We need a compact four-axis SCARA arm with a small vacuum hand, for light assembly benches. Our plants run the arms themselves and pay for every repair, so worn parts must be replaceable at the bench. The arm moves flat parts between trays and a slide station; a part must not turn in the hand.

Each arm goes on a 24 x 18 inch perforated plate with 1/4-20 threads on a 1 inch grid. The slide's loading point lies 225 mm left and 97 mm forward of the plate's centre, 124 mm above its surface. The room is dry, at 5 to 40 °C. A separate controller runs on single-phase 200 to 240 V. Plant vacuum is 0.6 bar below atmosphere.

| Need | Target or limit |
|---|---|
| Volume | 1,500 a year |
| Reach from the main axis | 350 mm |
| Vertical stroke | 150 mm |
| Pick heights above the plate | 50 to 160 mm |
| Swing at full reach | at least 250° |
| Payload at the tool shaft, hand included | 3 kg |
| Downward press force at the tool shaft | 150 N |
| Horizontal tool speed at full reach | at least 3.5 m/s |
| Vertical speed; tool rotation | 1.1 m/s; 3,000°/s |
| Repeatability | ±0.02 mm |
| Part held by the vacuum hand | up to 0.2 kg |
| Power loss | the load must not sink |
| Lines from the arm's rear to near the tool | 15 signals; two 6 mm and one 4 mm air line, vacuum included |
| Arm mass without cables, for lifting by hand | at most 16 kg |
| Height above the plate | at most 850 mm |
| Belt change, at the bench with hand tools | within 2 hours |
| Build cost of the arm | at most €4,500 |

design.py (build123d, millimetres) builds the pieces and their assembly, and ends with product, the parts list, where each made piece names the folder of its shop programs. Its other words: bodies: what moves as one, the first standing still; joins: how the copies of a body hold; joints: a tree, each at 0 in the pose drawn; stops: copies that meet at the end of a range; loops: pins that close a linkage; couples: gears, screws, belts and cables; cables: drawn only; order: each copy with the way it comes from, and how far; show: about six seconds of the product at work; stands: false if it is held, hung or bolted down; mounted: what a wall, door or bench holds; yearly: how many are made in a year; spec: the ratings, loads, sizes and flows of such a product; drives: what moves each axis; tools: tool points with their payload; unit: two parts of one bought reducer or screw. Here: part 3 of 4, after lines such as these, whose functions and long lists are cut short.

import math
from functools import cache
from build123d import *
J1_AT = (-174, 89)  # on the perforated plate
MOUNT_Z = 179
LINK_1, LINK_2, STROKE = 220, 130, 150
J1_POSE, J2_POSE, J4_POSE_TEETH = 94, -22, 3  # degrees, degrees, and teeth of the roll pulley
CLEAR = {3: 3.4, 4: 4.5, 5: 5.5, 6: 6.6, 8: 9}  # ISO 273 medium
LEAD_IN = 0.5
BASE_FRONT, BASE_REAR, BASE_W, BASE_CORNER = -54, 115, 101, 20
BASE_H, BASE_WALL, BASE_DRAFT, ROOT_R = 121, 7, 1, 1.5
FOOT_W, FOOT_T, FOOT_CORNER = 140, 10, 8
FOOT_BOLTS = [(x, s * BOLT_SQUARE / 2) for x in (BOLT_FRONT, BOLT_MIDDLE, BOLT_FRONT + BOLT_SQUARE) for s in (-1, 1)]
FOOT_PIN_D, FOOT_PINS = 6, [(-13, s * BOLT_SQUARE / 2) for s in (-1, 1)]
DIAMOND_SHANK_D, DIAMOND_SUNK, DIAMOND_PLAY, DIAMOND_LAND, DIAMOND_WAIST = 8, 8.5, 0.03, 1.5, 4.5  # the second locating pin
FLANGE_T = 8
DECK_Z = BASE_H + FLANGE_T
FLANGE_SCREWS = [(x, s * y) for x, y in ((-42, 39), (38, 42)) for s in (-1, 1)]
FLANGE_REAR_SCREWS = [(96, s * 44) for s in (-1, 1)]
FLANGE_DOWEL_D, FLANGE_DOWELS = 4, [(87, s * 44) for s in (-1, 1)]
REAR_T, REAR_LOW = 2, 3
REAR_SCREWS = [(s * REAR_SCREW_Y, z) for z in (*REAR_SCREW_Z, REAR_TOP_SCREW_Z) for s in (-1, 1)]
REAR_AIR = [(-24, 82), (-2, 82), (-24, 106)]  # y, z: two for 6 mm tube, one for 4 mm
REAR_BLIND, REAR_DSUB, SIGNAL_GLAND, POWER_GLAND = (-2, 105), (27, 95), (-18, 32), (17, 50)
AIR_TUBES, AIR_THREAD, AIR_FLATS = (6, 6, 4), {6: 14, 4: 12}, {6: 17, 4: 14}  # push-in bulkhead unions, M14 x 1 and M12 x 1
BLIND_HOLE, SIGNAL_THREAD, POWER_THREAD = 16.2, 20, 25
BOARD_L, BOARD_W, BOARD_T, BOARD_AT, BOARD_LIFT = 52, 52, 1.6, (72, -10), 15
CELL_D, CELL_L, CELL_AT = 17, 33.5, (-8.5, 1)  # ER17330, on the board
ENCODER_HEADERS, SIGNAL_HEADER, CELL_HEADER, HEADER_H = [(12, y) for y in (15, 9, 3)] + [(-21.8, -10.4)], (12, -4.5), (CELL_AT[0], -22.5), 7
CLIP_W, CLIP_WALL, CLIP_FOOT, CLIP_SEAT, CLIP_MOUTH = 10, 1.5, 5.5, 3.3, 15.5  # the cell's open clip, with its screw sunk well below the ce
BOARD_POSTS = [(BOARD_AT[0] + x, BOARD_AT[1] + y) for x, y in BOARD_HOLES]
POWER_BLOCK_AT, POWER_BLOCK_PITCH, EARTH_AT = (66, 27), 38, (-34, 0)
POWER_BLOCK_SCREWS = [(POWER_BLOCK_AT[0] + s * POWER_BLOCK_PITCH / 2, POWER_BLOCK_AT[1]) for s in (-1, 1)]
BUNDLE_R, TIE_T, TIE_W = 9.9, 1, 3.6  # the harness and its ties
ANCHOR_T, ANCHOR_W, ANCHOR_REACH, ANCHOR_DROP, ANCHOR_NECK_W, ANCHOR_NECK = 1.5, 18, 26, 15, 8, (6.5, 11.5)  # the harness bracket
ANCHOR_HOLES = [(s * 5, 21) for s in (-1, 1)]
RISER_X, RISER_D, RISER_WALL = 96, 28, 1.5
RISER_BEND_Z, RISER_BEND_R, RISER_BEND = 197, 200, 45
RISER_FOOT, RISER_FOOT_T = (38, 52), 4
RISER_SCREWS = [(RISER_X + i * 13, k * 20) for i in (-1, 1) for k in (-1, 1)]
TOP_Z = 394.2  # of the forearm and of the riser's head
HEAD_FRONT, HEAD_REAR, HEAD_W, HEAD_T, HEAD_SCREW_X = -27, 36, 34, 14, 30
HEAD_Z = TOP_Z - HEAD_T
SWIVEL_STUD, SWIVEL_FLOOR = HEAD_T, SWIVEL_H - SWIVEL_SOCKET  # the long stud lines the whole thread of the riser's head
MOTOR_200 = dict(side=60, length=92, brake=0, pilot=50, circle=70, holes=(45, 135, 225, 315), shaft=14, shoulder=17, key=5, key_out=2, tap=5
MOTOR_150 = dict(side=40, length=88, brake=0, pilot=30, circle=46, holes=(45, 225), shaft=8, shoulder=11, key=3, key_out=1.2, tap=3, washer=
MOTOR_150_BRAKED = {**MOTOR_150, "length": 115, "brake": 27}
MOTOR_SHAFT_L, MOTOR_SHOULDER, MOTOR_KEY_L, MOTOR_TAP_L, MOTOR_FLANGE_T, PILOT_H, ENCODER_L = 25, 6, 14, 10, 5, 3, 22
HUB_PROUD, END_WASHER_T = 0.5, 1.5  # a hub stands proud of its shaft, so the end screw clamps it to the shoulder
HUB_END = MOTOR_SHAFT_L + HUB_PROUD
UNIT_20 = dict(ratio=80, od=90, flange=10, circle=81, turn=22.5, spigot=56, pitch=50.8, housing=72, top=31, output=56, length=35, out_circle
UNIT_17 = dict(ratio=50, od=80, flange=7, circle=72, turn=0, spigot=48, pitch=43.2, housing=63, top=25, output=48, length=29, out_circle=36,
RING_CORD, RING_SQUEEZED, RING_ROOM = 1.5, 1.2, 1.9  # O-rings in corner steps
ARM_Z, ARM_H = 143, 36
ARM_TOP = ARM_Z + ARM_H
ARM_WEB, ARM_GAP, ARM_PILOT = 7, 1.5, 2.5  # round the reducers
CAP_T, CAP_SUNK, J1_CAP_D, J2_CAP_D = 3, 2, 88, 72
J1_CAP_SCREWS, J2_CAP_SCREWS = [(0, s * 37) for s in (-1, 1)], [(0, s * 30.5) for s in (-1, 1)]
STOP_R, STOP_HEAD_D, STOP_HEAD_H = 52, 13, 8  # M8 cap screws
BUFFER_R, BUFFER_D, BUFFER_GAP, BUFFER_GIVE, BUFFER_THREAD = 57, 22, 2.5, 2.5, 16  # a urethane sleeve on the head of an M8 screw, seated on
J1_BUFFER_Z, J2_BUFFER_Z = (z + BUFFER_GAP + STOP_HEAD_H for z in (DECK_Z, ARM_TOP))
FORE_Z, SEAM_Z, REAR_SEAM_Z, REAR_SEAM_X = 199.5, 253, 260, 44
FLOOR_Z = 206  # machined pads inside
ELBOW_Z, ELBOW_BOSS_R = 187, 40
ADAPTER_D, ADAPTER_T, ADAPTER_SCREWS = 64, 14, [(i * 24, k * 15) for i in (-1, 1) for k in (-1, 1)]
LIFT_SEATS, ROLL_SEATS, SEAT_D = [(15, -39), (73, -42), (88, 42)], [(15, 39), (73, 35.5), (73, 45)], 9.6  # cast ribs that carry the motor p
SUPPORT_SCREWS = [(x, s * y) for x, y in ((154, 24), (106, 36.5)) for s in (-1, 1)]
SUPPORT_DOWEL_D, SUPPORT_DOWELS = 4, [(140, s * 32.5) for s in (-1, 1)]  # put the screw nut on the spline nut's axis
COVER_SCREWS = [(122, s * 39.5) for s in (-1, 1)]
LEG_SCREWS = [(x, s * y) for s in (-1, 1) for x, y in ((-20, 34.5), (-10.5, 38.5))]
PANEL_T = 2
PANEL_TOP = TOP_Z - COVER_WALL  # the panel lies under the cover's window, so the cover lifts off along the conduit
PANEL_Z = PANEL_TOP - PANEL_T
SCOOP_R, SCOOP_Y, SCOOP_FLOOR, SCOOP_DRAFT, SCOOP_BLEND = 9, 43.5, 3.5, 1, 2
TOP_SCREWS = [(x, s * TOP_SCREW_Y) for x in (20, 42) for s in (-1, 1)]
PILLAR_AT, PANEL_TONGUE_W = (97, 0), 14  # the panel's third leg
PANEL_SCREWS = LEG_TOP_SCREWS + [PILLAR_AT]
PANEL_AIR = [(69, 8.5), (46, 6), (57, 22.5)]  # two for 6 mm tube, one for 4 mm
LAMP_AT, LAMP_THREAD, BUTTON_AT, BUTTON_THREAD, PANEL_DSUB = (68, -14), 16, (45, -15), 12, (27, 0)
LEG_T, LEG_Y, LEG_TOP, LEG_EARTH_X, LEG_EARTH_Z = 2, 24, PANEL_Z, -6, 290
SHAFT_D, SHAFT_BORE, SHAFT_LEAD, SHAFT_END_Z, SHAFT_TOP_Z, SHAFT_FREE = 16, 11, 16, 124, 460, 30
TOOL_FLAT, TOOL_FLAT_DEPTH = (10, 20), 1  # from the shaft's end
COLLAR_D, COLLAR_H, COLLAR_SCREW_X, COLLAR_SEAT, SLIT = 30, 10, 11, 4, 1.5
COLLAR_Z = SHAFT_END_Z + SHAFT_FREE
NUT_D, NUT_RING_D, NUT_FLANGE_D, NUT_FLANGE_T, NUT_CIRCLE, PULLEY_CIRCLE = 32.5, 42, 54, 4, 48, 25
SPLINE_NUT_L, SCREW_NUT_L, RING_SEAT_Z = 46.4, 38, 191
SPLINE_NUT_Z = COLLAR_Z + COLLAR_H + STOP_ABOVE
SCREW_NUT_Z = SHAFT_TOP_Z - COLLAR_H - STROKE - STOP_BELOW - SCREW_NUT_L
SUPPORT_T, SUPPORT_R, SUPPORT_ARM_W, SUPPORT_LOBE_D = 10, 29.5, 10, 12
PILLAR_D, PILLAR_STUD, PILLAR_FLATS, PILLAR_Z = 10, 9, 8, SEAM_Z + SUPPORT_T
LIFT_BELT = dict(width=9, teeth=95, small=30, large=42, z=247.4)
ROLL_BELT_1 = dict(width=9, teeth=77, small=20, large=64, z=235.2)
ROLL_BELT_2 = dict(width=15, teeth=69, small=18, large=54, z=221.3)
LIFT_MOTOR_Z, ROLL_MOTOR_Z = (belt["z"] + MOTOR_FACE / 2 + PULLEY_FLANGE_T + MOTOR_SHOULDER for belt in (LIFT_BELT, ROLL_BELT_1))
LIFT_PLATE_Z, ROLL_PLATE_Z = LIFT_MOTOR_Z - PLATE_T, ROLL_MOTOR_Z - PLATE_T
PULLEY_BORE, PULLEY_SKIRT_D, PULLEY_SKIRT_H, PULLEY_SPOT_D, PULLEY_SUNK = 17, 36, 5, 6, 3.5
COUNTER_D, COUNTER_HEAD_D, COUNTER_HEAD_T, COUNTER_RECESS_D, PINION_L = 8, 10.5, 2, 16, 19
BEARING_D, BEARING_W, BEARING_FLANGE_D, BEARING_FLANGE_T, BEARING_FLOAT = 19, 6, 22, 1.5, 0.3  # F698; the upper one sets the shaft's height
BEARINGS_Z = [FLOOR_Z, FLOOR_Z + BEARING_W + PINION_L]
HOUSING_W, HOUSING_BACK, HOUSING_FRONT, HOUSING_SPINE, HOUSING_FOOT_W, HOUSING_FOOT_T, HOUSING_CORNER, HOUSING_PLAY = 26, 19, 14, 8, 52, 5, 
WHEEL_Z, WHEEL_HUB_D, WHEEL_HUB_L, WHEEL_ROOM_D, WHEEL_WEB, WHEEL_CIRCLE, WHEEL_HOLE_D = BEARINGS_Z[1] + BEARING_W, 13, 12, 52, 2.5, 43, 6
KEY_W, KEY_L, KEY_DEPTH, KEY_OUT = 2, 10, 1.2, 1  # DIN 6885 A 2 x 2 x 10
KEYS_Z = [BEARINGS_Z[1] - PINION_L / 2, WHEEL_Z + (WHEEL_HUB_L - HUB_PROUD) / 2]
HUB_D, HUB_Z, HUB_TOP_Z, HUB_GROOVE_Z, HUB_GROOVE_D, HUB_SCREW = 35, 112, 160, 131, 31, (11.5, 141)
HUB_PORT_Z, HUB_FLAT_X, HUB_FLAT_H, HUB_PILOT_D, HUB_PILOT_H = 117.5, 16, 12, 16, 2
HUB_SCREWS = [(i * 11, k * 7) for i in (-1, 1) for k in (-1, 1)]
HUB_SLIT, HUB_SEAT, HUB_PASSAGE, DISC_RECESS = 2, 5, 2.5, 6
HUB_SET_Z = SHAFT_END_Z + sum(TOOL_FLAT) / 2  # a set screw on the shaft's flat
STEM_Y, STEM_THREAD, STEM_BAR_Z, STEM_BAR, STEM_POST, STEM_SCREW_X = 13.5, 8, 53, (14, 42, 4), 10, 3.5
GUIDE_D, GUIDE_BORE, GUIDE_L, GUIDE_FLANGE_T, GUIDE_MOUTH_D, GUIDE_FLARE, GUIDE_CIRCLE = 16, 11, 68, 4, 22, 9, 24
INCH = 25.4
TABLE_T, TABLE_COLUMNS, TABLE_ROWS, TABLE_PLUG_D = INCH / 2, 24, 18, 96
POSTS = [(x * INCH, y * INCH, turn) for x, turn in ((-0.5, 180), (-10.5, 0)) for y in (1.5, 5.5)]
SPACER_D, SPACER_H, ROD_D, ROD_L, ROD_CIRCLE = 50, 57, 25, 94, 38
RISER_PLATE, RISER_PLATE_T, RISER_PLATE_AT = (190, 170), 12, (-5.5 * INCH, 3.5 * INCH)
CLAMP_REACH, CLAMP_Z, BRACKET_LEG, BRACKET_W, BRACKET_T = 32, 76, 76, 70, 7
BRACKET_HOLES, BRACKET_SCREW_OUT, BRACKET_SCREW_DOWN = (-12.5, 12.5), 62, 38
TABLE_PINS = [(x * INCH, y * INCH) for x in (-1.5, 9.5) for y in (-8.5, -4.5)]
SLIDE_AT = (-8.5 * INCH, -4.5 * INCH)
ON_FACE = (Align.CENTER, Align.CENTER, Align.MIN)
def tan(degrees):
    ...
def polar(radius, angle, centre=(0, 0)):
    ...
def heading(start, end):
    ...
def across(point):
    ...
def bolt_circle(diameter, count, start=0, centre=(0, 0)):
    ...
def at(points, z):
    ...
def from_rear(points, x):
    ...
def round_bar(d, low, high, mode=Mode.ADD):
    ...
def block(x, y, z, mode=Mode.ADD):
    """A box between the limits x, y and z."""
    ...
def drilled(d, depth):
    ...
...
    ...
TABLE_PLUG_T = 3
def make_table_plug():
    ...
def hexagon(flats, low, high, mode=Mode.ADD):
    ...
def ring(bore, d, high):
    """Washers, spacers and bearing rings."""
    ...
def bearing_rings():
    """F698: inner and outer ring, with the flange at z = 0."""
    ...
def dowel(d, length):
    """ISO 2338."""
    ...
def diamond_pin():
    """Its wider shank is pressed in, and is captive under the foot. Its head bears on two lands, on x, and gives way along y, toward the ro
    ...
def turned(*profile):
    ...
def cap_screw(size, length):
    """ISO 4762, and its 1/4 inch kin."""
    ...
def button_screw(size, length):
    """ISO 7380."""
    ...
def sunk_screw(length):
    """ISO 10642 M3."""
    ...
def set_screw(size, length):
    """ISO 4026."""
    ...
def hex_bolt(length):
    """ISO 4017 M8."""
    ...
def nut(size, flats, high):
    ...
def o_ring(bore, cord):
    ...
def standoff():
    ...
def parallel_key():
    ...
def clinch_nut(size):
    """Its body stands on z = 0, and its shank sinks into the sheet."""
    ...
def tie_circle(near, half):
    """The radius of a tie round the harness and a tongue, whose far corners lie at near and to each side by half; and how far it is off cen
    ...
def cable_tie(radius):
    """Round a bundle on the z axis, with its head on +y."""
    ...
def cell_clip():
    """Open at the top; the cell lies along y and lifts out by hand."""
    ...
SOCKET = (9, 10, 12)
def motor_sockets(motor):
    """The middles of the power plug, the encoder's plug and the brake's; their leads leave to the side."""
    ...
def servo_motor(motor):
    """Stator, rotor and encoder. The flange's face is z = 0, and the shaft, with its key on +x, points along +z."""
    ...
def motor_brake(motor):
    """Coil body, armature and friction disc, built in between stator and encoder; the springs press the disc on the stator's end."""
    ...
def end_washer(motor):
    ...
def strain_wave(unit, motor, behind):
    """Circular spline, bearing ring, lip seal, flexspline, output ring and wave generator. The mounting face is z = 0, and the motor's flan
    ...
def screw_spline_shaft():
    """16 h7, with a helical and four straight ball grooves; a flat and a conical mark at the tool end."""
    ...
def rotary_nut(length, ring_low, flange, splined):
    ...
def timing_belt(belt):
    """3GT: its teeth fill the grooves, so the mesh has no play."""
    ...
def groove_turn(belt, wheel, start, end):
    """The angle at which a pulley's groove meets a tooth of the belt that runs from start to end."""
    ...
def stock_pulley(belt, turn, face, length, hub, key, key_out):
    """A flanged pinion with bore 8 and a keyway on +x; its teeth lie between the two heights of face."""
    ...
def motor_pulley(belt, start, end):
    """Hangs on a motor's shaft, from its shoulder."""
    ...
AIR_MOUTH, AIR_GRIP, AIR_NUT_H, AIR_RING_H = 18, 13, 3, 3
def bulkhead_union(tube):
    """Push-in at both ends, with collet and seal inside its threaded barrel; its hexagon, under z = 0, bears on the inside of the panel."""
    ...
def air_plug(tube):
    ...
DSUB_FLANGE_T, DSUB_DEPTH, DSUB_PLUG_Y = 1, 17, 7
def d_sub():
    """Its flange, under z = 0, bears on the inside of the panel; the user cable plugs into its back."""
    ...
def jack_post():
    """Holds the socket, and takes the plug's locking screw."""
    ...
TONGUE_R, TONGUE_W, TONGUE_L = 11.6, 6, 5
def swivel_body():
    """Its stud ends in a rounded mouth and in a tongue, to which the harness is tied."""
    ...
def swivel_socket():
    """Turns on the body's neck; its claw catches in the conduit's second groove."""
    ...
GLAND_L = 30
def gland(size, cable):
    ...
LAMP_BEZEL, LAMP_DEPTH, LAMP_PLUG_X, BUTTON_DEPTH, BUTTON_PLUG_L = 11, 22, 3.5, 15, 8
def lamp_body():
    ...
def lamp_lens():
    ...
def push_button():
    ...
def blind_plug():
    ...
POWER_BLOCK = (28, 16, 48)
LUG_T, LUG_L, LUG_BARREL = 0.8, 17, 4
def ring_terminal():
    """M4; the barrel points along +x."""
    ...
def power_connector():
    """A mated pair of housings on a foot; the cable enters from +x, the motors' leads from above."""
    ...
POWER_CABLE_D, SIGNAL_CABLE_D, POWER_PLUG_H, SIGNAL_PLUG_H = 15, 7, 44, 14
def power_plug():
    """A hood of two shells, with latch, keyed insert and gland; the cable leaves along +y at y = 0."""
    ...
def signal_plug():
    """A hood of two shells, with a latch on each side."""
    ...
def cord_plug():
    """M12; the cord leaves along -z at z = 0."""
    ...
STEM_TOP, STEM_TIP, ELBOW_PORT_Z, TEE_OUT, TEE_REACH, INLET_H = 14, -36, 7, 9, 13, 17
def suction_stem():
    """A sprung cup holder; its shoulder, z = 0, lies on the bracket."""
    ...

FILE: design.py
def suction_cup():
    """Its neck stretches over the stem's barb."""
    return turned((1, -1), (5, -3), (5.6, -3), (2.4, -0.6), (3.2, 0), (3.2, 4), (1.8, 4), (1.8, 0), (1, 0))


def push_in(port_z, ports, reach):
    """An M5 stud under a body, with 4 mm push-in ports across it."""
    with BuildPart() as fitting:
        round_bar(5, -3.5, 0)
        hexagon(8, 0, 2.5)
        round_bar(7.6, 0, port_z + 4.2)
        ways = [Location((0, 0, port_z), (0, 0, turn)) * Rot(0, 90, 0) for turn in ports]
        with Locations(*ways):
            round_bar(8.2, 0, reach)
        with Locations(*ways):
            round_bar(2, 0, reach, Mode.SUBTRACT)
            round_bar(4, reach - 6, reach, Mode.SUBTRACT)
        round_bar(2.2, -3.5, port_z + 1.5, Mode.SUBTRACT)
    return fitting.part


def sensor_plug():
    """M8; the cable leaves along -x at x = 0."""
    with BuildPart() as plug:
        with from_rear([(0, 5)], 0):
            round_bar(6, 0, 8)
            round_bar(10, 8, 24)
            round_bar(8, 24, 34)
    return plug.part


def inlet_fitting():
    return turned((1.25, -3.5), (2.5, -3.5), (2.5, 0), (5, 0), (5, INLET_H, LEAD_IN), (3, INLET_H), (3, 6), (1.25, 6))


# ---------------------------------------------------------------- bought bench parts

TABLE_GRID = [((i - (TABLE_COLUMNS - 1) / 2) * INCH, (k - (TABLE_ROWS - 1) / 2) * INCH) for i in range(TABLE_COLUMNS) for k in range(TABLE_ROWS)]
SLIDE_SCREWS = [(SLIDE_AT[0], SLIDE_AT[1] + k * INCH) for k in (-1, 2)]
SLIDE_FOOT_T, ROD_FLANGE_T, TIE_MOUNT_W, TIE_MOUNT_T = 14, 5, 19, 5


def perforated_plate():
    corners = [(i * (TABLE_COLUMNS / 2 - 1) * INCH, k * (TABLE_ROWS / 2 - 1) * INCH) for i in (-1, 1) for k in (-1, 1)]
    with BuildPart() as table:
        Box(TABLE_COLUMNS * INCH, TABLE_ROWS * INCH, TABLE_T, align=ON_FACE)
        with at([p for p in TABLE_GRID if math.hypot(*p) > TABLE_PLUG_D / 2 + 5] + corners + [POSTS[0][:2]], TABLE_T):
            drilled(QUARTER, TABLE_T)
        with at(corners, TABLE_T):
            drilled(11, 7)
        with at([(0, 0)], TABLE_T):
            drilled(TABLE_PLUG_D, TABLE_PLUG_T)
            drilled(2 * INCH, TABLE_T)
    return table.part


@cache
def support_rod():
    with BuildPart() as rod:
        revolve(half_section([(0, 0), (SPACER_D / 2 - 1, 0), (SPACER_D / 2 - 1, ROD_FLANGE_T), (ROD_D / 2, ROD_FLANGE_T), (ROD_D / 2, ROD_L, 1), (4, ROD_L), (4, ROD_L - 10), (0, ROD_L - 10)]), Axis.Z)
        with at(ROD_SCREWS, ROD_FLANGE_T):
            drilled(CLEAR[4], ROD_FLANGE_T)
    return rod.part


CLAMP_SCREW_Z = RISER_PLATE_Z - BRACKET_SCREW_DOWN - CLAMP_Z
CLAMP_EARS, CLAMP_SLIT, TIE_MOUNT_HOLES = 16, 2, [(s * 37.5, 56) for s in (1, -1)]
LEVER_SEAT = Location((-28, -CLAMP_EARS / 2, 32), (90, 0, 0))


@cache
def rod_clamp():
    """A slit body behind an upright perforated platform."""
    with BuildPart() as clamp:
        block((CLAMP_REACH - 10, CLAMP_REACH), (-43, 43), (0, 76))
        with BuildSketch(Plane.XY.offset(12)):
            RectangleRounded(44, 36, 6)
            with Locations((-22, 0)):
                Rectangle(22, CLAMP_EARS)
            Circle(ROD_D / 2, mode=Mode.SUBTRACT)
            Rectangle(34, CLAMP_SLIT, align=(Align.MAX, Align.CENTER), mode=Mode.SUBTRACT)
        extrude(amount=50)
        with Locations(LEVER_SEAT):
            drilled(5, CLAMP_EARS)
            drilled(CLEAR[5], CLAMP_EARS / 2)
        with from_rear([(y, z) for y in (-37.5, -25, 25, 37.5) for z in range(8, 70, 12)], CLAMP_REACH):
            drilled(4, 10)
        with from_rear([(y, CLAMP_SCREW_Z) for y in BRACKET_HOLES], CLAMP_REACH):
            drilled(6, 10)
    return clamp.part


@cache
def clamp_lever():
    with BuildPart() as lever:
        round_bar(5, -CLAMP_EARS, 0)
        round_bar(10, 0, 20)
        block((-3, 3), (-4, 30), (16, 23))
    return lever.part


@cache
def angle_bracket():
    """Its outer corner is the origin; it hangs below z = 0 and reaches along +x."""
    with BuildPart() as bracket:
        block((0, BRACKET_LEG), (-BRACKET_W / 2, BRACKET_W / 2), (-BRACKET_T, 0))
        block((0, BRACKET_T), (-BRACKET_W / 2, BRACKET_W / 2), (-BRACKET_LEG, 0))
        for y in (-BRACKET_W / 2 + 2, BRACKET_W / 2 - 8):
            with BuildSketch(Plane.XZ.offset(y)):
                Polygon((0, 0), (0, 4 - BRACKET_LEG), (BRACKET_LEG - 4, 0), align=None)
                Polygon((14, -14), (14, -42), (42, -14), align=None, mode=Mode.SUBTRACT)
            extrude(amount=6)
        with at([(BRACKET_SCREW_OUT, y) for y in BRACKET_HOLES], 0):
            drilled(CLEAR[6], BRACKET_T)
        with from_rear([(y, -BRACKET_SCREW_DOWN) for y in BRACKET_HOLES], BRACKET_T):
            drilled(CLEAR[6], BRACKET_T)
    return bracket.part


def slide_stand():
    with BuildPart() as stand:
        block((-18, 18), (-56, 56), (0, SLIDE_FOOT_T))
        block((-10, 12), (-17, 17), (0, 60))
        with BuildSketch():
            with Locations(*[(0, s * 1.5 * INCH) for s in (-1, 1)]):
                SlotCenterToCenter(INCH, QUARTER + 0.5, rotation=90)
        extrude(amount=SLIDE_FOOT_T, mode=Mode.SUBTRACT)
    return stand.part


def from_front(points, y):
    return Locations(*[Location((x, y, z), (90, 0, 0)) for x, z in points])


def sunk_head(d):
    """A socket screw's head in its counterbore, on a bought unit."""
    drilled(d + 1.5, d / 2)
    round_bar(d, -d / 2, -0.3)
    round_bar(0.55 * d, -d / 3, 0, Mode.SUBTRACT)


def slide_table():
    """The pneumatic slide that the hand loads, with its sensors, stroke adjuster and speed controllers; it stands on its stand's top."""
    with BuildPart() as slide:
        block((-40, 14), (-38, 74), (0, 16))
        block((-38, 12), (-38, 72), (16, 34))
        block((-40, 11), (-58, -48), (2, 34))  # the end plate, on two rods
        with from_front([(x, 24) for x in (-30, 2)], -38):
            round_bar(6, 0, 10)
        with from_front([(x, 10) for x in (-31, 2)], -58):
            sunk_head(10)
        with from_front([(-15, 17)], -58):
            round_bar(5, 0, 9)
            round_bar(9, 0, 3)
        block((-36, 18), (-56, 72), (34, 54))
        block((-36, 18), (-38, 72), (54, 64))
        with at([(x, y) for x in (-25, 2) for y in (3, 44)], 64):
            sunk_head(7)
        block((12, 26), (-36, 72), (20, 33))  # the rail for the switches, with its groove
        block((23, 26), (-30, 72), (25, 28), Mode.SUBTRACT)
        block((14, 18), (58, 74), (6, 16))
        block((-48, -36), (-58, -40), (38, 62))  # the part sensor, with its nut and plug
        with Locations(Location((-48, -50, 56), (0, -90, 0))):
            round_bar(11, 0, 40)
            round_bar(14, 0, 4)
            round_bar(9, 40, 56)
            round_bar(11, 56, 64)
        block((-2, 16), (72, 88), (50, 63))  # the stroke adjuster
        with from_front([(8, 55)], 108):
            round_bar(6, 0, 20)
            round_bar(10, 16, 20)
        with from_front([(x, 28) for x in (-22, 6)], 92):  # the speed controllers
            round_bar(8, 0, 20)
        with from_rear([(88, 28)], -28):
            round_bar(10, 0, 14)
            round_bar(10, 28, 62)
            round_bar(7, 62, 64)
            round_bar(11, 64, 68)
            round_bar(5, 58, 68, Mode.SUBTRACT)
    return slide.part


def tie_mount():
    """A square foot with a saddle for a cable tie."""
    with BuildPart() as mount:
        with BuildSketch():
            RectangleRounded(TIE_MOUNT_W, TIE_MOUNT_W, 1.5)
        extrude(amount=2)
        block((-6, 6), (-6, 6), (2, TIE_MOUNT_T))
        with at([(0, 0)], TIE_MOUNT_T):
            drilled(CLEAR[4], TIE_MOUNT_T)
    return mount.part


# ---------------------------------------------------------------- where everything stands

UPRIGHT, INVERTED, MOTOR_DOWN = (0, 0, 0), (180, 0, 0), (0, 180, 0)
BASE = Pos(*J1_AT, MOUNT_Z)
ARM = BASE * Rot(0, 0, 180 + J1_POSE)
ELBOW = ARM * Pos(LINK_1, 0, 0)
FORE = ELBOW * Rot(0, 0, J2_POSE)
QUILL = FORE * Pos(*SHAFT_AT, 0)
J4_POSE = groove_turn(ROLL_BELT_2, "large", COUNTER_AT, SHAFT_AT) + J4_POSE_TEETH * 360 / ROLL_BELT_2["large"]
HAND = QUILL * Rot(0, 0, J4_POSE)
REAR = BASE * Pos(BASE_REAR, 0, 0) * Rot(90, 90, 0)
PANEL = FORE * Pos(0, 0, PANEL_Z)
TABLE = Pos(0, 0, TABLE_T)


def on(frame, points, z, turn=UPRIGHT):
    return [frame * Location((x, y, z), turn) for x, y in points]


J1_MOTOR, J1_UNIT = BASE * Pos(0, 0, BASE_H), BASE * Pos(0, 0, DECK_Z)
J1_OUTPUT = ARM * Pos(0, 0, DECK_Z)
J2_MOTOR, J2_UNIT = (FORE * Location((0, 0, z), MOTOR_DOWN) for z in (ELBOW_Z + ADAPTER_T, ELBOW_Z))
J2_OUTPUT = ELBOW * Location((0, 0, ELBOW_Z), MOTOR_DOWN)

LIFT_MOTOR, ROLL_MOTOR = (FORE * Location((*place, z), MOTOR_DOWN) for place, z in ((LIFT_MOTOR_AT, LIFT_MOTOR_Z), (ROLL_MOTOR_AT, ROLL_MOTOR_Z)))
SMALL_MOTORS = (J2_MOTOR, LIFT_MOTOR, ROLL_MOTOR)
LOCK_WASHER_T = 0.5  # its teeth cut through the paint
EARTHS = [place * Pos(0, 0, LOCK_WASHER_T) for place in (BASE * Pos(*EARTH_AT, FOOT_T), FORE * Location((LEG_EARTH_X, LEG_Y + LEG_T, LEG_EARTH_Z), (-90, 0, -100)))]
COUNTER = FORE * Pos(*COUNTER_AT, 0)
SCREW_NUT = QUILL * Rot(0, 0, groove_turn(LIFT_BELT, "large", LIFT_MOTOR_AT, SHAFT_AT))
SPLINE_NUT_TOP = SPLINE_NUT_Z + SPLINE_NUT_L
BEARINGS = [COUNTER * Pos(0, 0, BEARINGS_Z[0]), COUNTER * Location((0, 0, WHEEL_Z), INVERTED)]
PINION_Z, PINION_FACE = BEARINGS_Z[0] + BEARING_W, (1.3, PINION_L - 1.3)
WHEEL = COUNTER * Pos(0, 0, WHEEL_Z) * Rot(0, 0, groove_turn(ROLL_BELT_1, "large", ROLL_MOTOR_AT, COUNTER_AT))  # its key sets the countershaft's angle
KEYED = WHEEL * Pos(0, 0, -WHEEL_Z)
COLLARS = [HAND * Pos(0, 0, z) for z in (COLLAR_Z, SHAFT_TOP_Z - COLLAR_H)]
TEE = HAND * Location((HUB_FLAT_X, 0, HUB_PORT_Z), (0, 90, 0))
STEM_Z = STEM_BAR_Z + STEM_BAR[2]
STEM_ELBOWS = [HAND * Pos(x, y, STEM_Z + STEM_TOP) * Rot(0, 0, math.copysign(90, y)) for x, y in STEMS]
SWIVELS = [BASE * Pos(0, 0, TOP_Z), FORE * Pos(0, 0, PANEL_TOP)]
BUFFERS = [frame * Location((BUFFER_R, 0, z), INVERTED) for frame, z in ((ARM, J1_BUFFER_Z), (FORE, J2_BUFFER_Z))]
BOARD = BASE * Pos(*BOARD_AT, FOOT_T + BOARD_LIFT)
CLIP = BOARD * Pos(*CELL_AT, BOARD_T)
CELL = CLIP * Location((0, 0, CLIP_FOOT + CELL_D / 2), (90, 0, 0))
ANCHOR = BASE * Pos(RISER_X, 0, BASE_H)
# The harness is tied at both ends, to the swivel's tongue and to the bracket, so that neither pull nor twist reaches the plugs
HARNESS_TIE_Z, ANCHOR_TIE_Z = PANEL_TOP - SWIVEL_STUD - TIE_W / 2 - 0.2, BASE_H - sum(ANCHOR_NECK) / 2
HARNESS_TIE_R, HARNESS_TIE_OFF = tie_circle(TONGUE_R, 0)
ANCHOR_TIE_R, ANCHOR_TIE_OFF = tie_circle(BUNDLE_R + ANCHOR_T, ANCHOR_NECK_W / 2)
REAR_UNIONS, PANEL_UNIONS = on(REAR, REAR_AIR, 0), on(PANEL, PANEL_AIR, 0)
POST_FRAMES = [Pos(x, y, 0) * Rot(0, 0, turn) for x, y, turn in POSTS]
TIE_MOUNTS = [post * Location((CLAMP_REACH - 10, y, CLAMP_Z + z), (0, -90, 0)) for post, (y, z) in zip(POST_FRAMES, TIE_MOUNT_HOLES)]
ROD_Z, WASHER_T, BOLT_WASHER_T = TABLE_T + SPACER_H, 0.8, 1.6
SLIDE, SLIDE_STAND_H = TABLE * Pos(*SLIDE_AT, 0), 60
POWER_PLUG, SIGNAL_PLUG = TABLE * Pos(230, -70, 0) * Rot(0, 0, -22), TABLE * Pos(266, -36, 0) * Rot(0, 0, 20)
SENSOR_PLUG = TABLE * Pos(-182, -184, 0) * Rot(0, 0, -25)
CORD_PLUGS = [Location(Plane(place, z_dir=towards)) for place, towards in (((157, 110, 92), (0.6, 0.35, 0.7)), ((160, 12, 42), (0.8, 0.1, 0.6)))]


def belt_place(belt, start, end):
    return FORE * Pos(*start, belt["z"]) * Rot(0, 0, heading(start, end))


if __name__ == "__main__":
    big_stator, big_rotor, big_encoder = servo_motor(MOTOR_200)
    stator, rotor, encoder = servo_motor(MOTOR_150)
    lift_stator, lift_rotor, lift_encoder = servo_motor(MOTOR_150_BRAKED)
    j1_spline, j1_bearing, j1_seal, j1_flexspline, j1_output, j1_wave = strain_wave(UNIT_20, MOTOR_200, FLANGE_T)
    j2_spline, j2_bearing, j2_seal, j2_flexspline, j2_output, j2_wave = strain_wave(UNIT_17, MOTOR_150, ADAPTER_T)
    spline_nut, spline_ring = rotary_nut(SPLINE_NUT_L, RING_SEAT_Z + 1 - SPLINE_NUT_Z, FLOOR_Z - SPLINE_NUT_Z, True)
    screw_nut, screw_ring = rotary_nut(SCREW_NUT_L, SEAM_Z + 5 - SCREW_NUT_Z, SEAM_Z + SUPPORT_T - SCREW_NUT_Z, False)
    inner_ring, outer_ring = bearing_rings()
    brake_body, brake_armature, brake_disc = motor_brake(MOTOR_150_BRAKED)
    pinion_turn = groove_turn(ROLL_BELT_2, "small", COUNTER_AT, SHAFT_AT) - groove_turn(ROLL_BELT_1, "large", ROLL_MOTOR_AT, COUNTER_AT)
    counter_pinion = stock_pulley(ROLL_BELT_2, pinion_turn, PINION_FACE, PINION_L, COUNTER_HEAD_D, KEY_W, KEY_OUT)
    stem, cup, stem_elbow = suction_stem(), suction_cup(), push_in(ELBOW_PORT_Z, (0,), TEE_REACH)
    plug_6, plug_4, washer, lock_washer = air_plug(6), air_plug(4), ring(4.3, 9, WASHER_T), ring(4.3, 8, LOCK_WASHER_T)
    assembly = Compound(children=[
        Pos(0, 0, 0) * perforated_plate(),  # Perforated plate-1
        Pos(0, 0, TABLE_T - TABLE_PLUG_T) * make_table_plug(),  # Table plug-1
        *[place * cap_screw(QUARTER, 1.25 * INCH) for place in on(TABLE, TABLE_PINS, 20)],  # Table pin
        *[post * Pos(0, 0, TABLE_T + 9) * set_screw(QUARTER, 0.75 * INCH) for post in POST_FRAMES],  # Post stud
        *[post * TABLE * make_post_spacer() for post in POST_FRAMES],  # Post spacer
        *[post * Pos(0, 0, ROD_Z) * support_rod() for post in POST_FRAMES],  # Support rod
        *[place * cap_screw(4, 12) for post in POST_FRAMES for place in on(post, ROD_SCREWS, ROD_Z + ROD_FLANGE_T)],  # Rod screw
        *[post * Pos(0, 0, CLAMP_Z) * rod_clamp() for post in POST_FRAMES],  # Rod clamp
        *[post * Pos(0, 0, CLAMP_Z) * LEVER_SEAT * clamp_lever() for post in POST_FRAMES],  # Clamp lever
        *[place * tie_mount() for place in TIE_MOUNTS],  # Tie mount
        *[place * Pos(0, 0, TIE_MOUNT_T) * button_screw(4, 12) for place in TIE_MOUNTS],  # Tie mount screw
        *[post * Pos(CLAMP_REACH, 0, RISER_PLATE_Z) * angle_bracket() for post in POST_FRAMES],  # Angle bracket
        *[post * Location((CLAMP_REACH + BRACKET_T, y, RISER_PLATE_Z - BRACKET_SCREW_DOWN), (0, 90, 0)) * cap_screw(6, 16) for post in POST_FRAMES for y in BRACKET_HOLES],  # Bracket screw
        Pos(*RISER_PLATE_AT, RISER_PLATE_Z) * make_riser_plate(),  # Riser plate-1
        *[place * cap_screw(6, 16) for place in on(Pos(*RISER_PLATE_AT, 0), PLATE_SCREWS, RISER_PLATE_Z - BRACKET_T, INVERTED)],  # Riser plate screw
        BASE * Pos(*FOOT_PINS[0], -FOOT_PIN_SUNK) * dowel(FOOT_PIN_D, FOOT_PIN_L),  # Foot dowel-1
        BASE * Pos(*FOOT_PINS[1], -DIAMOND_SUNK) * diamond_pin(),  # Foot diamond pin-1
        SLIDE * slide_stand(),  # Slide stand-1
        SLIDE * Pos(0, 0, SLIDE_STAND_H) * slide_table(),  # Slide table-1
        *[place * cap_screw(QUARTER, INCH) for place in on(TABLE, SLIDE_SCREWS, SLIDE_FOOT_T)],  # Slide screw
        SENSOR_PLUG * sensor_plug(),  # Sensor plug-1
        POWER_PLUG * power_plug(),  # Power plug-1
        SIGNAL_PLUG * signal_plug(),  # Signal plug-1
        *[place * cord_plug() for place in CORD_PLUGS],  # Cord plug

        BASE * make_base(),  # Base-1
        *[place * ring(8.4, 16, BOLT_WASHER_T) for place in on(BASE, FOOT_BOLTS, FOOT_T)],  # Foot washer
        *[place * hex_bolt(20) for place in on(BASE, FOOT_BOLTS, FOOT_T + BOLT_WASHER_T)],  # Foot bolt
        *[place * standoff() for place in on(BASE, BOARD_POSTS, FOOT_T)],  # Board standoff
        BOARD * make_battery_board(),  # Battery board-1
        CELL * turned((0, -CELL_L / 2), (CELL_D / 2, -CELL_L / 2, LEAD_IN), (CELL_D / 2, CELL_L / 2, LEAD_IN), (0, CELL_L / 2)),  # Cell-1
        CLIP * cell_clip(),  # Cell clip-1
        CLIP * Pos(0, 0, CLIP_SEAT - 0.04) * sunk_screw(10),  # Clip screw-1
        CLIP * Location((0, 0, -BOARD_T), INVERTED) * nut(3, 5.5, 2.4),  # Clip nut-1
        *[place * cap_screw(3, 6) for place in on(BASE, BOARD_POSTS, FOOT_T + BOARD_LIFT + BOARD_T)],  # Board screw
        BASE * Pos(*POWER_BLOCK_AT, FOOT_T) * power_connector(),  # Power connector-1
        *[place * cap_screw(3, 10) for place in on(BASE, POWER_BLOCK_SCREWS, FOOT_T + 3)],  # Power connector screw
        *[place * ring_terminal() for place in EARTHS],  # Earth lug
        *[place * Pos(0, 0, z) * lock_washer for z in (-LOCK_WASHER_T, LUG_T) for place in EARTHS],  # Earth lock washer
        *[place * Pos(0, 0, LUG_T + LOCK_WASHER_T) * cap_screw(4, 6) for place in EARTHS],  # Earth screw
        *[place * dowel(FLANGE_DOWEL_D, 10) for place in on(BASE, FLANGE_DOWELS, BASE_H - 6)],  # Flange dowel
        BASE * Pos(0, 0, BASE_H) * make_shoulder_flange(),  # Shoulder flange-1
        *[place * cap_screw(5, 12) for place in on(BASE, FLANGE_SCREWS, DECK_Z - 5)],  # Flange screw
        *[place * button_screw(4, 16) for place in on(BASE, FLANGE_REAR_SCREWS, DECK_Z)],  # Flange rear screw
        *[place * cap_screw(8, 10) for place in on(BASE, J1_STOPS, DECK_Z)],  # Shoulder stop
        ANCHOR * make_harness_bracket(),  # Harness bracket-1
        *[place * cap_screw(4, 8) for place in on(ANCHOR, ANCHOR_HOLES, -ANCHOR_T, INVERTED)],  # Harness bracket screw
        BASE * Pos(RISER_X, ANCHOR_TIE_OFF, ANCHOR_TIE_Z) * cable_tie(ANCHOR_TIE_R),  # Base tie-1
        J1_MOTOR * big_stator,  # Shoulder stator-1
        J1_MOTOR * big_rotor,  # Shoulder rotor-1
        J1_MOTOR * big_encoder,  # Shoulder encoder-1
        J1_MOTOR * Pos(0, 0, RING_ROOM / 2) * o_ring(MOTOR_200["pilot"], RING_CORD),  # Shoulder motor O-ring-1
        *[place * cap_screw(4, 12) for place in on(J1_MOTOR, motor_holes(MOTOR_200), -MOTOR_FLANGE_T, INVERTED)],  # Shoulder motor screw
        J1_UNIT * j1_wave,  # Shoulder wave generator-1
        J1_MOTOR * Pos(0, 0, HUB_END) * end_washer(MOTOR_200),  # Shoulder end washer-1
        J1_MOTOR * Pos(0, 0, HUB_END + END_WASHER_T) * button_screw(5, 10),  # Shoulder end screw-1
        J1_UNIT * Pos(0, 0, -RING_ROOM / 2) * o_ring(UNIT_20["spigot"], RING_CORD),  # Shoulder reducer O-ring-1
        J1_UNIT * j1_spline,  # Shoulder circular spline-1
        J1_UNIT * j1_bearing,  # Shoulder bearing ring-1
        J1_UNIT * j1_seal,  # Shoulder lip seal-1
        J1_OUTPUT * j1_flexspline,  # Shoulder flexspline-1
        J1_OUTPUT * j1_output,  # Shoulder output-1
        *[place * cap_screw(4, 16) for place in on(BASE, J1_RING_SCREWS, BASE_H, INVERTED)],  # Shoulder ring screw

        REAR * make_connector_plate(),  # Connector plate-1
        *[place * button_screw(4, 8) for place in on(REAR, REAR_SCREWS, REAR_T)],  # Connector plate screw
        *[place * bulkhead_union(6) for place in REAR_UNIONS[:2] + PANEL_UNIONS[:2]],  # Large air fitting
        *[place * bulkhead_union(4) for place in (REAR_UNIONS[2], PANEL_UNIONS[2])],  # Small air fitting
        *[place * nut(AIR_THREAD[6], AIR_FLATS[6], AIR_NUT_H) for place in on(REAR, REAR_AIR[:2], REAR_T) + on(PANEL, PANEL_AIR[:2], PANEL_T)],  # Air fitting nut
        *[place * nut(AIR_THREAD[4], AIR_FLATS[4], AIR_NUT_H) for place in on(REAR, REAR_AIR[2:], REAR_T) + on(PANEL, PANEL_AIR[2:], PANEL_T)],  # Small fitting nut
        *[place * Pos(0, 0, AIR_MOUTH) * plug_6 for place in (REAR_UNIONS[0], PANEL_UNIONS[0])],  # Large air plug
        *[place * Pos(0, 0, AIR_MOUTH) * plug_4 for place in (REAR_UNIONS[2], PANEL_UNIONS[2])],  # Small air plug
        *[place * d_sub() for place in on(REAR, [REAR_DSUB], 0) + on(PANEL, [PANEL_DSUB], 0)],  # User socket
        *[place * jack_post() for place in on(REAR, dsub_screws(REAR_DSUB), REAR_T) + on(PANEL, dsub_screws(PANEL_DSUB), PANEL_T)],  # Jack post
        *[place * nut(3, 5.5, 2.4) for frame, centre in ((REAR, REAR_DSUB), (PANEL, PANEL_DSUB)) for place in on(frame, dsub_screws(centre), -DSUB_FLANGE_T, INVERTED)],  # Jack post nut
        REAR * Pos(*REAR_BLIND, REAR_T) * blind_plug(),  # Blind plug-1
        *[place * nut(16, 19, 4) for place in on(REAR, [REAR_BLIND], -4) + on(PANEL, [LAMP_AT], -4)],  # Panel nut
        REAR * Pos(*POWER_GLAND, REAR_T) * gland(POWER_THREAD, POWER_CABLE_D),  # Power gland-1
        REAR * Pos(*SIGNAL_GLAND, REAR_T) * gland(SIGNAL_THREAD, SIGNAL_CABLE_D),  # Signal gland-1
        *[place * nut(POWER_THREAD, 30, 5) for place in on(REAR, [POWER_GLAND], -5) + on(PANEL, [(0, 0)], -5)],  # Large locknut
        REAR * Pos(*SIGNAL_GLAND, -5) * nut(SIGNAL_THREAD, 24, 5),  # Small locknut-1
        BASE * Pos(RISER_X, 0, DECK_Z) * make_riser_foot(),  # Riser foot-1
        BASE * make_riser_tube(),  # Riser tube-1
        BASE * Pos(0, 0, HEAD_Z) * make_riser_head(),  # Riser head-1
        *[place * lock_washer for place in on(BASE, RISER_SCREWS, DECK_Z + RISER_FOOT_T)],  # Riser lock washer
        *[place * cap_screw(4, 12) for place in on(BASE, RISER_SCREWS, DECK_Z + RISER_FOOT_T + LOCK_WASHER_T)],  # Riser screw
        BASE * Pos(HEAD_SCREW_X, 0, TOP_Z) * cap_screw(4, 10),  # Riser head screw-1
        *[place * swivel_body() for place in SWIVELS],  # Swivel body
        *[place * swivel_socket() for place in SWIVELS],  # Swivel socket
        ARM * conduit(),  # Conduit-1

        ARM * make_first_arm(),  # First arm-1
        *[place * cap_screw(5, 14) for place in on(ARM, J1_OUT_SCREWS, J1_OUTPUT_Z + ARM_WEB)],  # Shoulder output screw
        ARM * Pos(0, 0, ARM_TOP - CAP_SUNK) * make_shoulder_cap(),  # Shoulder cap-1
        ELBOW * Location((0, 0, ARM_Z + CAP_SUNK), INVERTED) * make_elbow_cap(),  # Elbow cap-1
        *[place * sunk_screw(8) for place in on(ARM, J1_CAP_SCREWS, ARM_TOP - CAP_SUNK + CAP_T) + on(ELBOW, J2_CAP_SCREWS, ARM_Z + CAP_SUNK - CAP_T, INVERTED)],  # Cap screw
        *[place * cap_screw(8, 12) for place in on(ARM, J2_STOPS, ARM_TOP)],  # Elbow stop
        *[place * cap_screw(8, BUFFER_THREAD) for place in BUFFERS],  # Buffer screw
        *[place * ring(STOP_HEAD_D - 0.5, BUFFER_D, STOP_HEAD_H) for place in BUFFERS],  # Buffer sleeve
        *[place * cap_screw(4, 14) for place in on(ARM, J2_OUT_SCREWS, J2_OUTPUT_Z - ARM_WEB, INVERTED)],  # Elbow output screw
        J2_OUTPUT * j2_output,  # Elbow output-1
        J2_OUTPUT * j2_flexspline,  # Elbow flexspline-1
        J2_UNIT * j2_spline,  # Elbow circular spline-1
        J2_UNIT * j2_bearing,  # Elbow bearing ring-1
        J2_UNIT * j2_seal,  # Elbow lip seal-1
        J2_UNIT * j2_wave,  # Elbow wave generator-1
        J2_UNIT * Pos(0, 0, -RING_ROOM / 2) * o_ring(UNIT_17["spigot"], RING_CORD),  # Elbow reducer O-ring-1
        FORE * Pos(0, 0, ELBOW_Z) * make_elbow_adapter(),  # Elbow adapter-1
        *[place * cap_screw(3, 20) for place in on(FORE, ADAPTER_SCREWS, ELBOW_Z + ADAPTER_T)],  # Adapter screw
        J2_MOTOR * Pos(0, 0, MOTOR_RING_ROOM / 2) * o_ring(MOTOR_150["pilot"], MOTOR_RING_CORD),  # Elbow motor O-ring-1
        J2_MOTOR * stator,  # Elbow stator-1
        J2_MOTOR * rotor,  # Elbow rotor-1
        J2_MOTOR * encoder,  # Elbow encoder-1
        *[place * cap_screw(4, 10) for motor in SMALL_MOTORS for place in on(motor, motor_holes(MOTOR_150), -MOTOR_FLANGE_T, INVERTED)],  # Motor screw
        *[motor * Pos(0, 0, HUB_END) * end_washer(MOTOR_150) for motor in SMALL_MOTORS],  # Motor end washer
        *[motor * Pos(0, 0, HUB_END + END_WASHER_T) * cap_screw(3, 10) for motor in SMALL_MOTORS],  # Motor end screw

        FORE * make_forearm_frame(),  # Forearm frame-1
        *[place * cap_screw(4, 25) for place in on(FORE, J2_RING_SCREWS, FLOOR_Z)],  # Elbow ring screw
        HAND * Pos(0, 0, SPLINE_NUT_Z) * spline_nut,  # Spline nut-1
        QUILL * Pos(0, 0, SPLINE_NUT_Z) * spline_ring,  # Spline nut ring-1
        *[place * cap_screw(3, 10) for place in on(FORE, NUT_SCREWS, FLOOR_Z + NUT_FLANGE_T)],  # Spline ring screw
        HAND * Pos(0, 0, SPLINE_NUT_TOP) * make_roll_pulley(),  # Roll pulley-1
        *[place * cap_screw(3, 16) for place in on(HAND, bolt_circle(PULLEY_CIRCLE, 6), SPLINE_NUT_TOP + ROLL_FACE[1] - PULLEY_SUNK)],  # Roll pulley screw
        *[place * dowel(SUPPORT_DOWEL_D, 12) for place in on(FORE, SUPPORT_DOWELS, SEAM_Z - DOWEL_SUNK)],  # Support dowel
        FORE * Pos(*SHAFT_AT, SEAM_Z) * make_screw_nut_support(),  # Screw nut support-1
        *[place * cap_screw(4, 16) for place in on(FORE, SUPPORT_SCREWS, SEAM_Z + SUPPORT_T)],  # Support screw
        HAND * Pos(0, 0, SHAFT_END_Z) * screw_spline_shaft(),  # Shaft-1
        SCREW_NUT * Pos(0, 0, SCREW_NUT_Z) * screw_nut,  # Screw nut-1
        QUILL * Pos(0, 0, SCREW_NUT_Z) * screw_ring,  # Screw nut ring-1
        *[place * cap_screw(3, 12) for place in on(FORE, NUT_SCREWS, SEAM_Z + SUPPORT_T + NUT_FLANGE_T)],  # Screw ring screw
        SCREW_NUT * Location((0, 0, SCREW_NUT_Z), INVERTED) * make_lift_pulley(),  # Lift pulley-1
        *[place * cap_screw(3, 14) for place in on(SCREW_NUT, bolt_circle(PULLEY_CIRCLE, 6), SCREW_NUT_Z - LIFT_FACE[1] + PULLEY_SUNK, INVERTED)],  # Lift pulley screw
        *[place * washer for place in on(FORE, LIFT_SEATS, LIFT_MOTOR_Z) + on(FORE, ROLL_SEATS, ROLL_MOTOR_Z)],  # Plate washer
        *[place * cap_screw(4, 14) for place in on(FORE, LIFT_SEATS, LIFT_MOTOR_Z + WASHER_T) + on(FORE, ROLL_SEATS, ROLL_MOTOR_Z + WASHER_T)],  # Plate screw
        FORE * Pos(0, 0, LIFT_PLATE_Z) * make_lift_motor_plate(),  # Lift motor plate-1
        LIFT_MOTOR * lift_stator,  # Lift stator-1
        LIFT_MOTOR * lift_rotor,  # Lift rotor-1
        LIFT_MOTOR * lift_encoder,  # Lift encoder-1
        LIFT_MOTOR * brake_body,  # Brake coil-1
        LIFT_MOTOR * brake_armature,  # Brake armature-1
        LIFT_MOTOR * brake_disc,  # Brake disc-1
        LIFT_MOTOR * Pos(0, 0, MOTOR_SHOULDER) * motor_pulley(LIFT_BELT, LIFT_MOTOR_AT, SHAFT_AT),  # Lift motor pulley-1
        belt_place(LIFT_BELT, LIFT_MOTOR_AT, SHAFT_AT) * timing_belt(LIFT_BELT),  # Lift belt-1
        FORE * Pos(0, 0, ROLL_PLATE_Z) * make_roll_motor_plate(),  # Roll motor plate-1
        ROLL_MOTOR * stator,  # Roll stator-1
        ROLL_MOTOR * rotor,  # Roll rotor-1
        ROLL_MOTOR * encoder,  # Roll encoder-1
        ROLL_MOTOR * Pos(0, 0, MOTOR_SHOULDER) * motor_pulley(ROLL_BELT_1, ROLL_MOTOR_AT, COUNTER_AT),  # Roll motor pulley-1
        belt_place(ROLL_BELT_1, ROLL_MOTOR_AT, COUNTER_AT) * timing_belt(ROLL_BELT_1),  # First roll belt-1
        belt_place(ROLL_BELT_2, COUNTER_AT, SHAFT_AT) * timing_belt(ROLL_BELT_2),  # Second roll belt-1
        COUNTER * Pos(0, 0, FLOOR_Z) * make_countershaft_housing(),  # Countershaft housing-1
        *[place * washer for place in on(FORE, HOUSING_SCREWS, FLOOR_Z + HOUSING_FOOT_T)],  # Housing washer
        *[place * cap_screw(4, 12) for place in on(FORE, HOUSING_SCREWS, FLOOR_Z + HOUSING_FOOT_T + WASHER_T)],  # Housing screw
        *[place * outer_ring for place in BEARINGS],  # Bearing outer ring
        *[place * inner_ring for place in BEARINGS],  # Bearing inner ring
        KEYED * Pos(0, 0, FLOOR_Z) * make_countershaft(),  # Countershaft-1
        *[KEYED * Pos(COUNTER_D / 2 - KEY_DEPTH, 0, z) * parallel_key() for z in KEYS_Z],  # Key
        WHEEL * make_countershaft_wheel(),  # Countershaft wheel-1
        KEYED * Pos(0, 0, PINION_Z) * counter_pinion,  # Countershaft pinion-1
        WHEEL * Pos(0, 0, WHEEL_HUB_L) * ring(3.3, 12, END_WASHER_T),  # End washer-1
        WHEEL * Pos(0, 0, WHEEL_HUB_L + END_WASHER_T) * button_screw(3, 8),  # End screw-1

        FORE * Pos(*PILLAR_AT, PILLAR_Z) * make_pillar(),  # Pillar-1
        FORE * make_left_panel_leg(),  # Left panel leg-1
        FORE * make_right_panel_leg(),  # Right panel leg-1
        *[place * cap_screw(4, 10) for place in on(FORE, LEG_SCREWS, SEAM_Z + LEG_T)],  # Leg screw
        *[place * clinch_nut(3) for place in on(FORE, LEG_NUTS + [across(p) for p in LEG_NUTS], LEG_TOP - LEG_T, INVERTED)],  # Leg nut
        FORE * Location((LEG_EARTH_X, LEG_Y, LEG_EARTH_Z), (90, 0, 0)) * clinch_nut(4),  # Earth nut-1
        FORE * make_cover(),  # Cover-1
        *[place * button_screw(4, 12) for place in on(FORE, COVER_SCREWS, SEAM_Z + SCOOP_FLOOR)],  # Cover screw
        PANEL * make_user_panel(),  # User panel-1
        *[place * sunk_screw(8) for place in on(PANEL, PANEL_SCREWS, PANEL_T)],  # Panel screw

        *[place * button_screw(3, 10) for place in on(FORE, TOP_SCREWS, TOP_Z)],  # Cover top screw
        FORE * Pos(-HARNESS_TIE_OFF, 0, HARNESS_TIE_Z) * Rot(0, 0, 90) * cable_tie(HARNESS_TIE_R),  # Harness tie-1
        PANEL * Pos(*LAMP_AT, PANEL_T) * lamp_body(),  # Lamp-1
        PANEL * Pos(*LAMP_AT, PANEL_T + LAMP_BEZEL) * lamp_lens(),  # Lamp lens-1
        PANEL * Pos(*BUTTON_AT, PANEL_T) * push_button(),  # Brake release button-1
        PANEL * Pos(*BUTTON_AT, -3) * nut(BUTTON_THREAD, 14, 3),  # Button nut-1

        *[place * make_stop_collar() for place in COLLARS],  # Stop collar
        *[place * clamp_screw_place(COLLAR_SCREW_X, COLLAR_H / 2, COLLAR_SEAT) * cap_screw(3, 12) for place in COLLARS],  # Collar screw
        HAND * Pos(0, 0, SHAFT_TOP_Z) * make_tube_guide(),  # Tube guide-1
        *[place * cap_screw(3, 10) for place in on(HAND, GUIDE_SCREWS, SHAFT_TOP_Z + GUIDE_FLANGE_T)],  # Guide screw
        HAND * Pos(0, 0, HUB_Z) * make_tool_hub(),  # Tool hub-1
        HAND * clamp_screw_place(*HUB_SCREW, HUB_SEAT) * cap_screw(4, 14),  # Hub screw-1
        HAND * Location((TOOL_FLAT_DEPTH - SHAFT_D / 2 - 10, 0, HUB_SET_Z), (0, -90, 0)) * set_screw(4, 10),  # Hub set screw-1
        HAND * Pos(0, 0, SHAFT_END_Z) * inlet_fitting(),  # Inlet fitting-1
        TEE * push_in(TEE_OUT, (90, 270), TEE_REACH),  # Tee-1
        HAND * Pos(0, 0, DISC_Z) * make_tool_disc(),  # Tool disc-1
        *[place * cap_screw(4, 20) for place in on(HAND, HUB_SCREWS, DISC_Z + DISC_SUNK, INVERTED)],  # Disc screw
        HAND * Pos(0, 0, STEM_BAR_Z) * make_stem_bracket(),  # Stem bracket-1
        *[place * cap_screw(3, 20) for place in on(HAND, STEM_SCREWS, HUB_Z - DISC_RECESS)],  # Stem bracket screw
        *[place * stem for place in on(HAND, STEMS, STEM_Z)],  # Suction stem
        *[place * nut(STEM_THREAD, 11, 3) for place in on(HAND, STEMS, STEM_BAR_Z - 3)],  # Stem nut
        *[place * cup for place in on(HAND, STEMS, STEM_Z + STEM_TIP)],  # Suction cup
        *[place * stem_elbow for place in STEM_ELBOWS],  # Stem elbow
    ])


# ---------------------------------------------------------------- cables and tubes

def point(frame, x, y, z):
    return (frame * Pos(x, y, z)).position


def rounded(vector, digits=2):
    return [round(v, digits) for v in vector]


def laid(body, corners, radius):
    """Straight runs between the corners, with bends of this radius."""
    ways = [(b - a).normalized() for a, b in zip(corners, corners[1:])]
    marks = [(corners[0], ways[0])]
    for corner, before, after in zip(corners[1:], ways, ways[1:]):
        angle = before.get_angle(after)
        if angle > 0.5:
            start, inward, steps = corner - before * radius * tan(angle / 2), (after - before * before.dot(after)).normalized(), math.ceil(angle / 25)
            for k in range(steps + 1):
                cos, sin = polar(1, angle * k / steps)
                marks.append((start + (before * sin + inward * (1 - cos)) * radius, before * cos + inward * sin))
    apart = [(place, way) for k, (place, way) in enumerate(marks) if not k or min((place - other).length for other in (marks[k - 1][0], corners[-1])) > 0.2]
    return [[body, rounded(place, 3), rounded(way, 4)] for place, way in [*apart, (corners[-1], ways[-1])]]


def run(body, frame, d, *corners):
    """Corners are points in the frame, or vectors of the product."""
    return laid(body, [c if isinstance(c, Vector) else point(frame, *c) for c in corners], BEND_RATIO * d)


def port(frame, place, way, depth=0):
    """Where a lead leaves its terminal, which way, and how deep it sits in it."""
    return point(frame, *place), point(frame, *way) - frame.position, depth


def route(body, frame, d, start, end, course):
    """The course is how far the lead runs straight out of its first port, its corners, and how far straight into the other."""
    (a, out, deep_a), (b, back, deep_b), (first_lead, *corners, last_lead) = start, end, course
    return run(body, frame, d, a - out * deep_a, a + out * first_lead, *corners, b + back * last_lead, b - back * deep_b)


def cable(d, finish, *runs):
    return {"d": d, "finish": finish, "through": [mark for part in runs for mark in part]}


def lead(d, finish, body, start, end, course):
    """A cable that stays within the base or within the forearm."""
    return cable(d, finish, route(body, BASE if body == "frame" else FORE, d, start, end, course))


BEND_RATIO, BUNDLE_BEND_R, BUNDLE_TWIST, BUNDLE_LOW, BUNDLE_SHIFT = 3.3, 28, 180, BASE_H + 14, 2  # under the head the harness swings out, clear of the swivel's mouth
BASE_FAN_Z, FOREARM_FAN_Z = 108, 373  # below its two ties the harness fans out
RISER_CORNER_Z = RISER_KNEE[1] + RISER_KNEE[0] / tan(RISER_BEND) - BUNDLE_SHIFT / math.sin(math.radians(RISER_BEND))
HARNESS = {"elbow power": 3.6, "lift power": 3.6, "roll power": 3.6, "user": 4, "lamp": 2.4, "brake": 2.4, "earth": 2.4, "elbow encoder": 3.2, "lift encoder": 3.2, "roll encoder": 3.2, "spare air": 6, "vacuum": 6, "small air": 4}


def bundle_angle(name):
    """The harness lies in one ring, in this order from the base's rear."""
    spans = [2 * math.degrees(math.asin(d / (2 * BUNDLE_R - d))) for d in HARNESS.values()]
    k = list(HARNESS).index(name)
    return (sum(spans[:k]) + spans[k] / 2) * 360 / sum(spans)


def harness(name, finish, start, base_course, forearm_course, end):
    """From its port in the base, up the riser and through the conduit, to its port in the forearm."""
    d, angle = HARNESS[name], bundle_angle(name)
    r = BUNDLE_R - d / 2
    u, v = polar(r, angle)
    leans = [RISER_BEND * k / 4 for k in range(5)]
    riser = [(polar(RISER_BEND_R + u - BUNDLE_SHIFT * lean / RISER_BEND, lean, (RISER_X - RISER_BEND_R, RISER_BEND_Z)), lean) for lean in leans]
    riser += [(polar(u - BUNDLE_BEND_R, lean, (BUNDLE_BEND_R, RISER_CORNER_Z + BUNDLE_BEND_R * tan(RISER_BEND / 2))), lean) for lean in (RISER_BEND, 0)]
    riser += [((u, TOP_Z + SWIVEL_FLOOR), 0)]
    marks = [["frame", rounded(point(BASE, x, v, z)), rounded((-math.sin(math.radians(lean)), 0, math.cos(math.radians(lean))), 3)] for (x, z), lean in riser]

    def in_arch(share):
        centre, way = arch(share)
        a, b = polar(r, angle - 180 - J1_POSE - BUNDLE_TWIST * (share - math.sin(2 * math.pi * share) / (2 * math.pi)))
        return point(ARM, *(centre + Vector(way.Z, 0, -way.X) * a + Vector(0, b, 0)))

    marks += [["conduit", rounded(in_arch(k / 12)), rounded((in_arch(k / 12 + 0.001) - in_arch(k / 12 - 0.001)).normalized(), 3)] for k in range(1, 12)]
    base_tie = port(BASE, (RISER_X + u, v, BASE_FAN_Z), (0, 0, -1), BUNDLE_LOW - BASE_FAN_Z)
    forearm_tie = port(FORE, (*polar(r, J1_POSE - J2_POSE - angle + BUNDLE_TWIST), FOREARM_FAN_Z), (0, 0, -1), TOP_Z - FOREARM_FAN_Z)
    return cable(d, finish, route("frame", BASE, d, start, base_tie, base_course), marks, route("forearm", FORE, d, forearm_tie, end, forearm_course))


POWER_PLUG_ON, ENCODER_PLUG_ON, BRAKE_PLUG_ON = range(3)


def motor_port(motor, frame, plug, side):
    x, _, z = motor_sockets(motor)[plug]
    return port(frame, (x, side * SOCKET[1] / 2, z), (0, side, 0))


def lug_port(lug):
    return port(lug, (LUG_L, 0, LUG_BARREL / 2 + 0.2), (1, 0, 0))


def block_top(x, y):
    return port(BASE * Pos(*POWER_BLOCK_AT, FOOT_T), (x, y, POWER_BLOCK[2]), (0, 0, 1))


def block_side(side, y, z):
    return port(BASE * Pos(*POWER_BLOCK_AT, FOOT_T), (side * POWER_BLOCK[0] / 2, y, z), (side, 0, 0))


def header(place):
    return port(BOARD, (*place, BOARD_T + HEADER_H), (0, 0, 1))


def air_port(union):
    return port(union, (0, 0, -AIR_MOUTH), (0, 0, -1), AIR_GRIP)


def dsub_port(frame, centre):
    return port(frame, (centre[0], centre[1] + DSUB_PLUG_Y, -DSUB_DEPTH), (0, 0, -1))


def button_port(side):
    return port(PANEL * Pos(*BUTTON_AT, PANEL_T), (-BUTTON_PLUG_L / 2, side * 1.5, 3 - BUTTON_DEPTH), (-1, 0, 0))


def cores(gland_at, off=0, angle=0):
    """Where the cores leave the jacket, just inside the gland."""
    return port(BASE, (JACKET_END, *polar(off, angle, gland_at)), (-1, 0, 0))


def cell_lead(side, finish):
    x, y, axis = CELL_HEADER[0] + side, CELL_HEADER[1], BOARD_T + CLIP_FOOT + CELL_D - 4
    return cable(1.2, finish, run("frame", BOARD, 1.2, (x, CELL_AT[1] - CELL_L / 2, axis), (x, y, axis), (x, y, BOARD_T + HEADER_H)))


def coil(radius, low, rise, start, end, sway):
    """Clockwise turns on the perforated plate, from the top of the heap down."""
    steps = round((start - end) / 45)

    def place(k):
        angle = start + (end - start) * k / steps
        return Vector(*polar(radius + sway * math.sin(math.radians(angle * 0.4)), angle, COIL_AT), TABLE_T + low + rise * (1 - k / steps))

    return [["frame", rounded(place(k)), rounded((place(k + 0.01) - place(k - 0.01)).normalized(), 3)] for k in range(steps + 1)]


def coil_tie(angle, low, high):
    inner, outer = 70, 113
    corners = [(outer, (low + high) / 2), (outer, high), (inner, high), (inner, low), (outer, low), (outer, (low + high) / 2 - 2)]
    return cable(2.5, BLACK, run("frame", TABLE * Pos(*COIL_AT, 0) * Rot(0, 0, angle), 2.5, *[(r, 0, z) for r, z in corners]))


def mark(body, frame, place, way):
    return [[body, rounded(point(frame, *place)), rounded((point(frame, *way) - frame.position).normalized(), 3)]]


COIL_AT, CROWN_Z, BLUE, BLACK, GREY, GREEN = (162, 56), 547, "#6fb2ec plastic", "black rubber", "grey plastic", "#7fae2a plastic"
JACKET_END, GLAND_OUT = BASE_REAR - 7, BASE_REAR + REAR_T + GLAND_L
TUBE_RUN = heading(PANEL_AIR[1], SHAFT_AT)
